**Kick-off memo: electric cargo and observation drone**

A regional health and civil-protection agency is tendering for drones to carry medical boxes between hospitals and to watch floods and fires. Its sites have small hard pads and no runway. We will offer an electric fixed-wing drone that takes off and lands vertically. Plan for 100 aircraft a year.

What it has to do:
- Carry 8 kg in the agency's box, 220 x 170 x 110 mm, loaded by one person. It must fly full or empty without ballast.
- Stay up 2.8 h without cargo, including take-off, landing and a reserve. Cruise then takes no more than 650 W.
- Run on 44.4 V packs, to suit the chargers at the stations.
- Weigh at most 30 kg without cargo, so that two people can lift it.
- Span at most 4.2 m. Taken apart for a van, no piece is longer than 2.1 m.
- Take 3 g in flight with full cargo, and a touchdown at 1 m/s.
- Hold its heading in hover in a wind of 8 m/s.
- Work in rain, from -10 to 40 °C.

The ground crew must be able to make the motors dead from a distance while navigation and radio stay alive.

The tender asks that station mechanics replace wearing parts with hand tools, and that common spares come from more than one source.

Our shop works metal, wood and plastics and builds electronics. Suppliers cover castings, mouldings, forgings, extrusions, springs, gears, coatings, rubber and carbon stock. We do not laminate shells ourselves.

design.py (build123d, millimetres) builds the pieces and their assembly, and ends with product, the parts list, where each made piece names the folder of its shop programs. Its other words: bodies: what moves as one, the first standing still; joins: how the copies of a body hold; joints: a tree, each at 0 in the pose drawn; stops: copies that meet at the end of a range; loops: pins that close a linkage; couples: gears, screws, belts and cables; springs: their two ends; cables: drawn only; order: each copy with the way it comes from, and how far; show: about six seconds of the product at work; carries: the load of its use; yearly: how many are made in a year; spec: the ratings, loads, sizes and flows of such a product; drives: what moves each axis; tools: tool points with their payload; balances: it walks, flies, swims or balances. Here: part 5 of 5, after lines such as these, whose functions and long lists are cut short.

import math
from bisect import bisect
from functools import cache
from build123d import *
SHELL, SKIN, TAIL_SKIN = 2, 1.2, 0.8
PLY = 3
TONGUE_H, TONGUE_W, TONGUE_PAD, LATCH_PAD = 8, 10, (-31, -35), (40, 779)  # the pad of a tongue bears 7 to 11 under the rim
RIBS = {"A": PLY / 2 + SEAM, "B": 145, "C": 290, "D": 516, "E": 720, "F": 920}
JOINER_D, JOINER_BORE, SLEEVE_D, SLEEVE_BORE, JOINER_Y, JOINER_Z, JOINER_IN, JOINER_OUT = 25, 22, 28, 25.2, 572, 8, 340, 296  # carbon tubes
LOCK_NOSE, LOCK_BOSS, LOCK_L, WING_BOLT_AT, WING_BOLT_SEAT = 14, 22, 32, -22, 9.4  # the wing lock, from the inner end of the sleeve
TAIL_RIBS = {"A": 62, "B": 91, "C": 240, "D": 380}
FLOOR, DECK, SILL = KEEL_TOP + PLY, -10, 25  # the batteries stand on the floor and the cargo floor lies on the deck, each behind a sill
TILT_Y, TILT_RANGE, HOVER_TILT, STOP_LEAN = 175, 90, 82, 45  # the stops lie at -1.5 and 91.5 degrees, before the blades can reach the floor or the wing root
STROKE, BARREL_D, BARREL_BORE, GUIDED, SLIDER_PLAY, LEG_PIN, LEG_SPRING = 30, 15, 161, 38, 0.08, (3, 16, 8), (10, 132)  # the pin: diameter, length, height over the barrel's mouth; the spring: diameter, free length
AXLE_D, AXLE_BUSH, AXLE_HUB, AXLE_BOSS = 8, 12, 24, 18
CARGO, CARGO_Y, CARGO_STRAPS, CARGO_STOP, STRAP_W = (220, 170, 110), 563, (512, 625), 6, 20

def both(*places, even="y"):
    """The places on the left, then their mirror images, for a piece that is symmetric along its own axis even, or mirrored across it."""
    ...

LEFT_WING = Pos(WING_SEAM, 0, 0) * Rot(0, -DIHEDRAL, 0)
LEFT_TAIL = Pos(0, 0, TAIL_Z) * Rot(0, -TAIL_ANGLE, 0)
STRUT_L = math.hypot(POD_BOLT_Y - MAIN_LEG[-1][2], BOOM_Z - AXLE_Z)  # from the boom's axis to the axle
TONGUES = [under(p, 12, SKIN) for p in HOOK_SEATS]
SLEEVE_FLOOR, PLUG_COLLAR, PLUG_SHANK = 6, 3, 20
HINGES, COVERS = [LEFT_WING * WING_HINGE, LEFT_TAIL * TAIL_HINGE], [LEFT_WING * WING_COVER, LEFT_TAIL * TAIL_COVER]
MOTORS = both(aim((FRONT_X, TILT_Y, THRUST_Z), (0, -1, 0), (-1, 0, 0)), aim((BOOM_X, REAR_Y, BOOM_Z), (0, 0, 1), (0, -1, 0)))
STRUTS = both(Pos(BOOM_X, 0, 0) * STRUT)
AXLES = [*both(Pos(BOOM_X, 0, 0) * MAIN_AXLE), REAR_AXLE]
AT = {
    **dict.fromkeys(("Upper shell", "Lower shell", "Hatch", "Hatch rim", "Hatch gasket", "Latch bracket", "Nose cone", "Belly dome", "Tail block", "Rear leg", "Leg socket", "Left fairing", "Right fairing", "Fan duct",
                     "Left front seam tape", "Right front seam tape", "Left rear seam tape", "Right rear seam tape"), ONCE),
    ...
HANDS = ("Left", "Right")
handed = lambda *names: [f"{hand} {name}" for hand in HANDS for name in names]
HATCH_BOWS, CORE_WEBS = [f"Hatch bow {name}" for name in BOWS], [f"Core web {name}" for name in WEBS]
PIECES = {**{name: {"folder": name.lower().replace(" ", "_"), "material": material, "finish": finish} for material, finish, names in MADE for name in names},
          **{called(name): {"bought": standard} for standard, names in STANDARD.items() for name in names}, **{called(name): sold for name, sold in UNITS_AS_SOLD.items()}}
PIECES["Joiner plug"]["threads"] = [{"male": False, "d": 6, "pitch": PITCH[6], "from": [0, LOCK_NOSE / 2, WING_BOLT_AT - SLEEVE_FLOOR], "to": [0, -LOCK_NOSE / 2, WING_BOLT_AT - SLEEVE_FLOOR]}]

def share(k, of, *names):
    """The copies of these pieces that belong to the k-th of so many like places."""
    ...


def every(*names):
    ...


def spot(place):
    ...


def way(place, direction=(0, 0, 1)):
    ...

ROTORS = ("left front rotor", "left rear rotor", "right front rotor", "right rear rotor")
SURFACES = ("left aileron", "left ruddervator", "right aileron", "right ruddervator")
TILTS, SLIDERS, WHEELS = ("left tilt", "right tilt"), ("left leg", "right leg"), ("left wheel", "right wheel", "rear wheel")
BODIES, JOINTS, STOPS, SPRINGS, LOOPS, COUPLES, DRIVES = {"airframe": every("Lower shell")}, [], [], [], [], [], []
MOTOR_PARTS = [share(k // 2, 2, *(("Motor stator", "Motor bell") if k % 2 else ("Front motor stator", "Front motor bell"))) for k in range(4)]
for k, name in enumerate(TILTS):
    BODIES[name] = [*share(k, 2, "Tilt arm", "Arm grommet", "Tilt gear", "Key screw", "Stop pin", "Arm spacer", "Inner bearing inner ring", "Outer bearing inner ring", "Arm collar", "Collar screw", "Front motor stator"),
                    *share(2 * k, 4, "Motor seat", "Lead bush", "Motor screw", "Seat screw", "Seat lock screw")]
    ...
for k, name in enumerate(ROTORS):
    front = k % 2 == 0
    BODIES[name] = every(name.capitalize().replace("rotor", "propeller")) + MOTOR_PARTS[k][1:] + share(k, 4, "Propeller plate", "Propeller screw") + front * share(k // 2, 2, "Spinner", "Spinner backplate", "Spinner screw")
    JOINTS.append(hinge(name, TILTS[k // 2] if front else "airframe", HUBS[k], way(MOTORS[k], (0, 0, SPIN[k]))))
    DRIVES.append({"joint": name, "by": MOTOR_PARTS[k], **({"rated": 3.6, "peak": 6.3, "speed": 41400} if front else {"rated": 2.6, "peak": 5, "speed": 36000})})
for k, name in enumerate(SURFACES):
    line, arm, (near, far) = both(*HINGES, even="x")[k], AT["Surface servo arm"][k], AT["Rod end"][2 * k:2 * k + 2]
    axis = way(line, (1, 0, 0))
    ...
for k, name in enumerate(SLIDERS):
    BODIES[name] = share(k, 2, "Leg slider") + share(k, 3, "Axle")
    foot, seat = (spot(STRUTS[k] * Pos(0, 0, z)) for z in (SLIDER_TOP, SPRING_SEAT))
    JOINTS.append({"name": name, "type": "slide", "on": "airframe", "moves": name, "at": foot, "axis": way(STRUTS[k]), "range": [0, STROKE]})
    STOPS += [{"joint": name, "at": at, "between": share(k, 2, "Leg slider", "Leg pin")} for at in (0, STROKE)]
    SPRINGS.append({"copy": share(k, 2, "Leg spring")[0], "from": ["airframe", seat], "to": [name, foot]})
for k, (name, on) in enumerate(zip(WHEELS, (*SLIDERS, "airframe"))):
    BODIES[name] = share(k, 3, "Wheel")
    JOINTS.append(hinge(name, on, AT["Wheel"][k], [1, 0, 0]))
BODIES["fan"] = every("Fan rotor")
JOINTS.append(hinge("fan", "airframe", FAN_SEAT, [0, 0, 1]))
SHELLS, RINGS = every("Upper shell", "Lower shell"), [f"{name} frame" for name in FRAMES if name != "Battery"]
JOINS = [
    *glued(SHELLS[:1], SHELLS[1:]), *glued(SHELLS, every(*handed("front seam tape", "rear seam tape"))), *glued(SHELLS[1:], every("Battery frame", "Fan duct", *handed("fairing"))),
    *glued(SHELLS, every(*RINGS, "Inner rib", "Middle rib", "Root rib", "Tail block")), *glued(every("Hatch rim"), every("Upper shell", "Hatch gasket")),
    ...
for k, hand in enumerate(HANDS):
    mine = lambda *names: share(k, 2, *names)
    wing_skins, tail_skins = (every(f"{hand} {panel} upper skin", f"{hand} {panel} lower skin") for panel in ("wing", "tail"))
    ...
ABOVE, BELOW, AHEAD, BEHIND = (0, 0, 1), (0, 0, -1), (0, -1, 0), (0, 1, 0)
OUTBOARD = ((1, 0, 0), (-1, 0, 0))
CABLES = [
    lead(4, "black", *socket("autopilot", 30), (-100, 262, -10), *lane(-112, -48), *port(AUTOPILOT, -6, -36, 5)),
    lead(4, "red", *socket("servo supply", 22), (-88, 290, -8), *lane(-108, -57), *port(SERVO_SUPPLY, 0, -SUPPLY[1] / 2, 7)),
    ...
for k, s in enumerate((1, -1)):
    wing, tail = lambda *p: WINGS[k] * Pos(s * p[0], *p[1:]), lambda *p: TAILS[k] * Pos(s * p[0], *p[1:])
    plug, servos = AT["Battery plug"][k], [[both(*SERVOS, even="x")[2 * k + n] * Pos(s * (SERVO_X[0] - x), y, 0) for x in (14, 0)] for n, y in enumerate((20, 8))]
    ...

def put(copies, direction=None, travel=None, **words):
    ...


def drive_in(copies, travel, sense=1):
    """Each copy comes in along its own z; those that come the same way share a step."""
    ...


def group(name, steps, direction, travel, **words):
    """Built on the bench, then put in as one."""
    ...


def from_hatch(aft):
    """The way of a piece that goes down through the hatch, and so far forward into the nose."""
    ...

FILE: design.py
def control_steps(k, tip_steps):
    """The k-th control surface, the tip that holds it on its hinge, its servo and its pushrod."""
    name, mine, cover = SURFACES[k], lambda *names: share(k, 4, *names), both(*COVERS, even="x")[k]
    outward = way(both(*HINGES)[k], (1, 0, 0))
    bush, pin, end, ball = (mine(piece) for piece in ("Hinge bush", "Hinge pin", "Rod end", "Rod end ball"))
    return [
        *put(bush[:1], outward, 8),
        *group(name, [*put(every(name.capitalize())), *drive_in(pin, 16, -1), *put(mine("Horn"), way(both(*HINGES, even="x")[k], BELOW), 15)], outward, 12),
        *group(name + " tip", [*tip_steps, *drive_in(bush[1:], 8)], outward, 30),
        *group(name + " servo", [*put(mine("Surface servo", "Surface servo arm")), *put(mine("Servo cover"), way(cover, BELOW), 30), *drive_in(mine("Surface servo screw"), 8)], way(cover, BELOW), 25),
        *drive_in(mine("Cover screw"), 6),
        *group(name + " pushrod", [*put(mine("Pushrod")), *drive_in(mine("Jam nut"), 12, -1),
                                   *(step for eye, copies in zip(AT["Rod end"][2 * k:], zip(end, ball)) for step in put(list(copies), way(eye), 12))], outward, 10),
        *drive_in(mine("Link screw"), 12),
    ]


def panel_steps(k):
    """One wing and one tail panel, built in their lower skins and plugged in."""
    hand, mine = HANDS[k], lambda *names: share(k, 2, *names)
    (wing_up, wing_in, wing_out), (tail_up, tail_in, tail_out) = ([way(both(panel)[k], (x, 0, z)) for x, z in ((0, 1), (-1, 0), (1, 0))] for panel in (LEFT_WING, LEFT_TAIL))
    wing = [
        *put(every(f"{hand} wing lower skin")), *put(every(f"{hand} wing seam tape") + mine("Lower spar cap"), wing_up, 30), *put(mine("Wing spar"), wing_up, 30),
        *put(share(2 * k, 4, "Servo ring") + mine(*(f"Wing rib {name}" for name in RIBS)), wing_up, 50), *put(mine("Upper spar cap", "Wing rear spar", *CORE_WEBS), wing_up, 40),
        *group(f"{hand} joiner", [*put(mine("Wing joiner")), *drive_in(mine("Joiner plug"), PLUG_SHANK + 5, -1)], wing_in, JOINER_OUT + 5),
        *put(mine("Incidence pin"), wing_in, 155), *put(mine("Wing plug"), wing_in, 15), *put(every(f"{hand} wing upper skin"), wing_up, 40),
        *control_steps(2 * k, [*put(every(f"{hand} wing tip")), *drive_in(every(("Red", "Green")[k] + " navigation light"), 20)]),
    ]
    tail = [
        *put(every(f"{hand} tail lower skin")), *put(mine("Tail seam tape"), tail_up, 30),
        *put(share(2 * k + 1, 4, "Servo ring") + mine(*(f"Tail rib {name}" for name in TAIL_RIBS)), tail_up, 30), *put(mine("Tail rear spar"), tail_up, 30),
        *put(mine("Tail spar", "Tail pin"), tail_in, TAIL_RIBS["D"]), *put(every(f"{hand} tail upper skin"), tail_up, 30), *control_steps(2 * k + 1, put(mine("Tail tip"))),
    ]
    return [*group(f"{hand} wing", wing, wing_out, JOINER_IN + LOCK_L + 5), *drive_in(mine("Wing bolt"), 200), *group(f"{hand} tail", tail, tail_out, 70), *drive_in(mine("Tail lock screw"), 25)]


def rotor_steps(k):
    """A motor on its seat, slid on to its tube; then its propeller."""
    mine, up = lambda *names: share(k, 4, *names), way(MOTORS[k])
    front = lambda name: share(k // 2, 2, name) if k % 2 == 0 else []
    return [
        *group(ROTORS[k], [*put(mine("Motor seat")), *drive_in(mine("Lead bush"), 14, -1), *put(MOTOR_PARTS[k], up, 20), *drive_in(mine("Motor screw"), 10)], way(MOTORS[k], (-1, 0, 0)), 50),
        *drive_in(mine("Seat lock screw"), 8), *drive_in(mine("Seat screw"), 16), *drive_in(front("Spinner backplate"), 25), *drive_in(BODIES[ROTORS[k]][:1], 15), *drive_in(mine("Propeller plate"), 5), *drive_in(mine("Propeller screw"), 32),
        *drive_in(front("Spinner"), 35), *drive_in(front("Spinner screw"), 8),
    ]


def strut_steps(k):
    """The slider is pressed in against its spring in a vice, and pinned; then the strut goes up through the leg."""
    mine = lambda name: share(k, 2, name)
    steps = [*put(mine("Leg strut")), *drive_in(mine("Leg spring"), BARREL_BORE + 5, -1), *drive_in(mine("Leg slider"), GUIDED + 5, -1), *drive_in(mine("Leg pin"), LEG_PIN[1] + 2)]
    return group(SLIDERS[k] + " strut", steps, way(STRUTS[k], BELOW), STRUT_L + 30)


def wheel_steps(k):
    return [*put(share(k, 3, "Wheel"), way(AXLES[k]), 10), *drive_in(share(k, 3, "Axle"), 34)]


def hung_frame(name, first, *doubling):
    hangers = [f"Boom hanger-{first}", f"Boom hanger-{first + 2}"]
    screws = share(first - 1, 4, "Hanger screw") + share(first + 1, 4, "Hanger screw")
    return group(name, [*put(every(name)), *doubling, *put(hangers, AHEAD, 10), *drive_in(screws, 14)], ABOVE, 200)


TILT_UNIT = [
    *put(every("Tilt housing")), *drive_in(every("Inner bearing outer ring", "Inner bearing inner ring"), 70),
    *(step for k in (0, 1) for step in group(TILTS[k] + " gear", [*put(share(k, 2, "Tilt gear")), *drive_in(share(k, 2, "Stop pin"), 10)], ABOVE, 55)), *drive_in(every("Arm spacer"), 20),
    *drive_in(every("Outer bearing outer ring", "Outer bearing inner ring"), 12), *drive_in(every("Retaining washer"), 5), *drive_in(every("Retaining screw"), 10),
    *put(every("Servo bracket"), ABOVE, 10), *drive_in(every("Servo bracket screw"), 10),
    *(step for k in (0, 1) for step in group(TILTS[k] + " servo", [*put(share(k, 2, "Tilt servo", "Tilt servo output")), *drive_in(share(k, 2, "Tilt pinion"), 6), *drive_in(share(k, 2, "Pinion washer"), 6),
                                                                     *drive_in(share(k, 2, "Pinion screw"), 12)], ABOVE, 30)),
    *drive_in(every("Servo ear bush"), 5), *drive_in(every("Tilt servo screw"), 8), *drive_in(every("Housing stay"), 10), *put(every("Housing ear"), BEHIND, 10), *drive_in(every("Housing screw"), 12),
]
CONTROLLER_UNIT = [
    *put(every("Controller plate")), *put(every("Front motor controller", "Motor controller", "Standoff"), ABOVE, 10), *drive_in(every("Controller screw"), 8),
    *group("board", [*put(every("Power board")), *put(every("Main switch"), ABOVE, 10), *drive_in(every("Switch screw"), 10)], ABOVE, 10), *drive_in(every("Board screw"), 8),
]
AVIONICS = [
    *put(every("Avionics tray")), *put(every("Damper", "Radio", "GNSS receiver", "Servo supply", "Backup regulator", "Cut-off receiver"), ABOVE, 10), *drive_in(every("Damper screw", "Tray screw"), 10),
    *put(every("Autopilot"), ABOVE, 10), *drive_in(every("Autopilot screw"), 8),
]
ORDER = [
    *put(every("Lower shell")), *drive_in(every("Whip antenna", "Rod antenna"), 12), *drive_in(every("Antenna nut")[2:], 12),
    *group("dome", [*put(every("Belly dome")), *drive_in(every("Dome insert", "Radar insert"), 8), *put(every("Radar altimeter"), ABOVE, 70), *drive_in(every("Radar screw"), 10)], BELOW, 20),
    *drive_in(every("Dome screw"), 8), *put(every("Keel"), ABOVE, 140), *put(every("Battery frame", "Rear main frame", "Bay frame", "Leg frame", "Aft leg frame", "Tail frame"), ABOVE, 140),
    *group("nose frame", [*put(every("Nose frame")), *put(every("Stay washer")[:2], BEHIND, 5)], ABOVE, 140),
    *group("tilt frame", [*put(every("Tilt frame")), *drive_in(every("Tee nut"), 8)], ABOVE, 140),
    *hung_frame("Front main frame", 1, *put(every("Frame doubler"), BEHIND, 10)), *hung_frame("Rear spar frame", 2),
    *(step for k, wing in enumerate(both(LEFT_WING)) for step in (
        *put(share(k, 2, "Inner rib", "Middle rib"), way(wing), 180), *put(share(k, 2, "Root rib"), way(wing, (1, 0, 0)), 20),
        *put(share(k, 2, "Joiner sleeve", "Pin sleeve", "Wing socket"), way(wing, (1, 0, 0)), JOINER_IN + 5))),
    *drive_in(every("Sleeve end"), 10, -1), *put(every("Battery floor"), ABOVE, 150), *put(every("Battery stop"), ABOVE, 150), *put(every("Cargo floor"), ABOVE, 200), *put(every("Cargo stop"), ABOVE, 20),
    *put(every("Airspeed sensor"), AHEAD, 20), *drive_in(every("Sensor screw"), 10),
    *group("fan duct", [*put(every("Fan duct")), *drive_in(every("Fan insert"), 8)], ABOVE, 140),
    *group("tail block", [*put(every("Tail block")), *drive_in(every("Tail lock insert"), 8)], ABOVE, 40),
    *group("leg socket", [*put(every("Leg socket")), *drive_in(every("Rear leg insert"), 8)], ABOVE, 140),
    *(step for k in range(8) for step in group(f"plate boss {k + 1}", [*put(share(k, 8, "Plate boss")), *drive_in(share(k, 8, "Plate insert"), 8)], ABOVE, 20)),
    *put(every(*handed("front seam tape", "rear seam tape")), in_place="threaded"),  # wet, through the notches of the frames
    *group("upper shell", [*put(SHELLS[:1]), *put(every("Hatch rim"), BELOW, 180), *put(every("Hatch gasket"), ABOVE, 120),
                           *group("latch bracket", [*put(every("Latch bracket")), *drive_in(every("Bracket insert", "Latch insert"), 16)], BELOW, 160),
                           *drive_in(every("Latch bracket screw", "GNSS antenna", "Arming button"), 16), *drive_in(every("Antenna nut")[:2] + every("Button nut"), 16)], ABOVE, 200),
    *(step for k, hand in enumerate(HANDS) for step in put(every(f"{hand} fairing"), OUTBOARD[k], 30)),
    # All that wears goes into the closed fuselage through the hatch, and comes out the same way.
    {"group": "tilt unit", "steps": TILT_UNIT}, *put(["@tilt unit"], path=from_hatch(135)),
    *put(every("Frame screw"), path=from_hatch(110)), *drive_in(every("Stay washer")[2:], 5), *drive_in(every("Stay screw"), 14),
    *(step for k in (0, 1) for step in group(TILTS[k] + " arm", [*put(share(k, 2, "Tilt arm")), *drive_in(share(k, 2, "Arm grommet"), 8, -1)], OUTBOARD[k], 130)), *put(every("Key screw"), path=from_hatch(110)),
    *group("nose", [*put(every("Nose cone")), *drive_in(every("Nose insert"), 8), *put(every("Nose bush"), AHEAD, 20), *put(every("Pitot probe"), AHEAD, 60), *drive_in(every("Probe screw"), 12)], AHEAD, 40),
    *put(every("Nose screw"), path=from_hatch(180)),
    *put(every("Fan frame", "Fan rotor"), ABOVE, 280), *drive_in(every("Fan screw"), 22),
    {"group": "controllers", "steps": CONTROLLER_UNIT}, *put(["@controllers"], path=[[0, 0, 35], [0, 48, 0], [0, 0, 220]]),
    {"group": "avionics", "steps": AVIONICS}, *put(["@avionics"], path=[[0, 0, 80], [0, -150, 0], [0, 0, 200]]), *drive_in(every("Plate screw"), 10),
    *group("rear leg", [*put(every("Rear leg")), *drive_in(every("Axle bush"), AXLE_BOSS + 2), *wheel_steps(2)], BELOW, 60), *drive_in(every("Rear leg screw"), 60),
    *(step for k, hand in enumerate(HANDS) for step in (
        *put(share(k, 2, "Arm collar"), OUTBOARD[k], 250), *drive_in(share(k, 2, "Collar screw"), 16),
        *put(share(k, 2, "Boom"), BEHIND, 260), *drive_in(share(k, 2, "Boom cross screw"), 32), *drive_in(share(k, 2, "Boom screw"), 18),
        *put(every(f"{hand} main leg"), AHEAD, 60), *strut_steps(k), *drive_in(share(k, 2, "Leg bolt"), 32), *drive_in(share(k, 2, "Leg nut"), 8), *wheel_steps(k))),
    *(step for k in range(4) for step in rotor_steps(k)), *panel_steps(0), *panel_steps(1),
    *put(every("Battery"), ABOVE, 260), *put(every("Battery strap", "Cargo strap"), in_place="threaded"), *put(every("Battery plug"), ABOVE, 15),
    {"group": "hatch", "steps": [*put(every("Hatch")), *put(every(*HATCH_BOWS), BELOW, 100), *drive_in(every("Hook plate", "Hatch tongue"), 5), *drive_in(every("Tongue screw"), 12)]},
    {"put": ["@hatch"], "turn": {"at": spot(TONGUES[0] * Pos(TONGUE_PAD[0], 0, SHELL)), "axis": [1, 0, 0], "angle": 3}, "path": [[0, 15, 5.9], [0, 0, 60]]},
    *drive_in(every("Hatch screw"), 18),
]

product = {
    "name": "Tilt-rotor VTOL fixed-wing drone",
    "yearly": 100,
    "pieces": PIECES,
    "bodies": BODIES,
    "joins": JOINS,
    "joints": JOINTS,
    "stops": STOPS,
    "springs": SPRINGS,
    "loops": LOOPS,
    "couples": COUPLES,
    # Hovering with full cargo, each front motor gives 97 N at 3.2 N m, 5600 rpm and 74 A. Its controller holds it to 6900 rpm and 146 N, which is 1.5 times as much;
    #   that takes 112 A and 36.3 V, so that it is still there on spent packs, which give 37.5 V at full thrust.
    # Cruise without cargo, at 21 m/s, meets 16 N of drag and takes 0.6 N m of each; with full cargo it stalls at 20 m/s and cruises at 24.
    # It hovers with the arms at 82 degrees and the nose 4.6 degrees up, so that either arm can lean 8 degrees aft while the other leans forward: 12 N m of yaw without drift.
    "drives": DRIVES,
    "balances": True,
    "tools": [{"on": "Cargo floor-1", "at": spot(Pos(0, CARGO_Y, DECK + PLY)), "payload_kg": 8}],
    "carries": [{"on": every("Cargo floor"), "newtons": 80}],
    # Motor bus, 44.4 V, 145 A in hover (165 A on spent packs) and 330 A at full thrust: two batteries with 150 A fuses, QS8 plugs, 8 AWG to the main switch, whose posts are soldered into the board.
    #   The switch has back-to-back MOSFETs for each pack, conducts both ways, and closes only on packs within 0.5 V of each other.
    #   It isolates the motors alone, and latches: a 2 s press of the button on the fuselage closes or opens it whatever the autopilot does, and a broken lead changes nothing.
    #   A coded command by radio also opens it, so that nobody goes near live rotors: from the autopilot over its own CAN lead, or with that halted from the cut-off receiver over the off input.
    #   On the board a fuse for each controller (125 A for the 150 A ones in front, 100 A for the 120 A ones behind), and 10 AWG to it;
    #   three phases through arm (10 AWG, PTFE; 74 A in hover, 145 A peak) or boom (12 AWG) to each sensorless motor.
    #   The controllers hang on one CAN lead from the autopilot, report their current, and brake the rotors with 10 A each at most: their 780 J go back into the packs, and lift the bus by 1 V.
    #   Above 52 V, as with the switch open, they let the rotors coast.
    # Avionics bus, 44.4 V, 6.5 A peak, live as soon as one pack is plugged in: from each QS8 plug an 18 AWG wire with a 10 A fuse in line to a socket and a diode on the board.
    #   It returns by the main minus, which the switch does not break. All that follows hangs on it.
    # 8 V, 5 A, twice, from the board: each tilt servo has its own fuse, regulator and 10 A socket (1.6 A rated, 4.5 A peak; their signals come with the autopilot's lead).
    # 8 V, 20 A, from the servo supply, fused on the board: the four surface servos, each behind its own fuse (3 A peak; 3 cores each, the ailerons' through the wing plugs).
    # 12 V, 3 A, from the board: the radio, the belly fan, and both lights through the wing plugs.
    # 5 V, 3 A, from the board: the autopilot (6 cores, with the battery's voltage), and from there GNSS receiver, radar altimeter and airspeed sensor.
    # 5.2 V, 3 A, from the backup regulator, with its own fuse, socket and lead: the autopilot's second power input, which takes over by itself, and the cut-off receiver.
    # Coaxial leads: both GNSS antennas to the receiver, whip and rod to the radio. Two silicone hoses, total and static, join the probe to the airspeed sensor.
    # Each lead is drawn as one cable, without its cores, its ties at the frames, its fuse in line, or the round plugs that part it at the tail roots and the motors
    "cables": CABLES,
    "order": ORDER,
    "show": [
        {"move": dict.fromkeys(TILTS, HOVER_TILT), "seconds": 1},
        {"move": {**dict(zip(TILTS, (TILT_RANGE, 2 * HOVER_TILT - TILT_RANGE))), **dict.fromkeys(ROTORS, 720)}, "seconds": 0.7, "steady": True},
        {"move": {**dict(zip(TILTS, (2 * HOVER_TILT - TILT_RANGE, TILT_RANGE))), **dict.fromkeys(ROTORS, 1440)}, "seconds": 0.8, "steady": True},
        {"move": {**dict.fromkeys(TILTS, 0), **dict.fromkeys(ROTORS, 2880)}, "seconds": 1.5, "steady": True},
        {"move": {**dict(zip(SURFACES, (20, 25, -20, -25))), **dict.fromkeys(ROTORS[::2], 3600)}, "seconds": 0.7, "steady": True},
        {"move": {**dict(zip(SURFACES, (-20, -25, 20, 25))), **dict.fromkeys(ROTORS[::2], 4680)}, "seconds": 1, "steady": True},
        {"move": {**dict.fromkeys(SURFACES, 0), **dict.fromkeys(ROTORS[::2], 5400)}, "seconds": 0.7, "steady": True},
    ],
    "spec": {"grams": 22000, "size": [3800, None, None], "volts": 44.4, "watts": 650, "run_hours": 2.8},
}
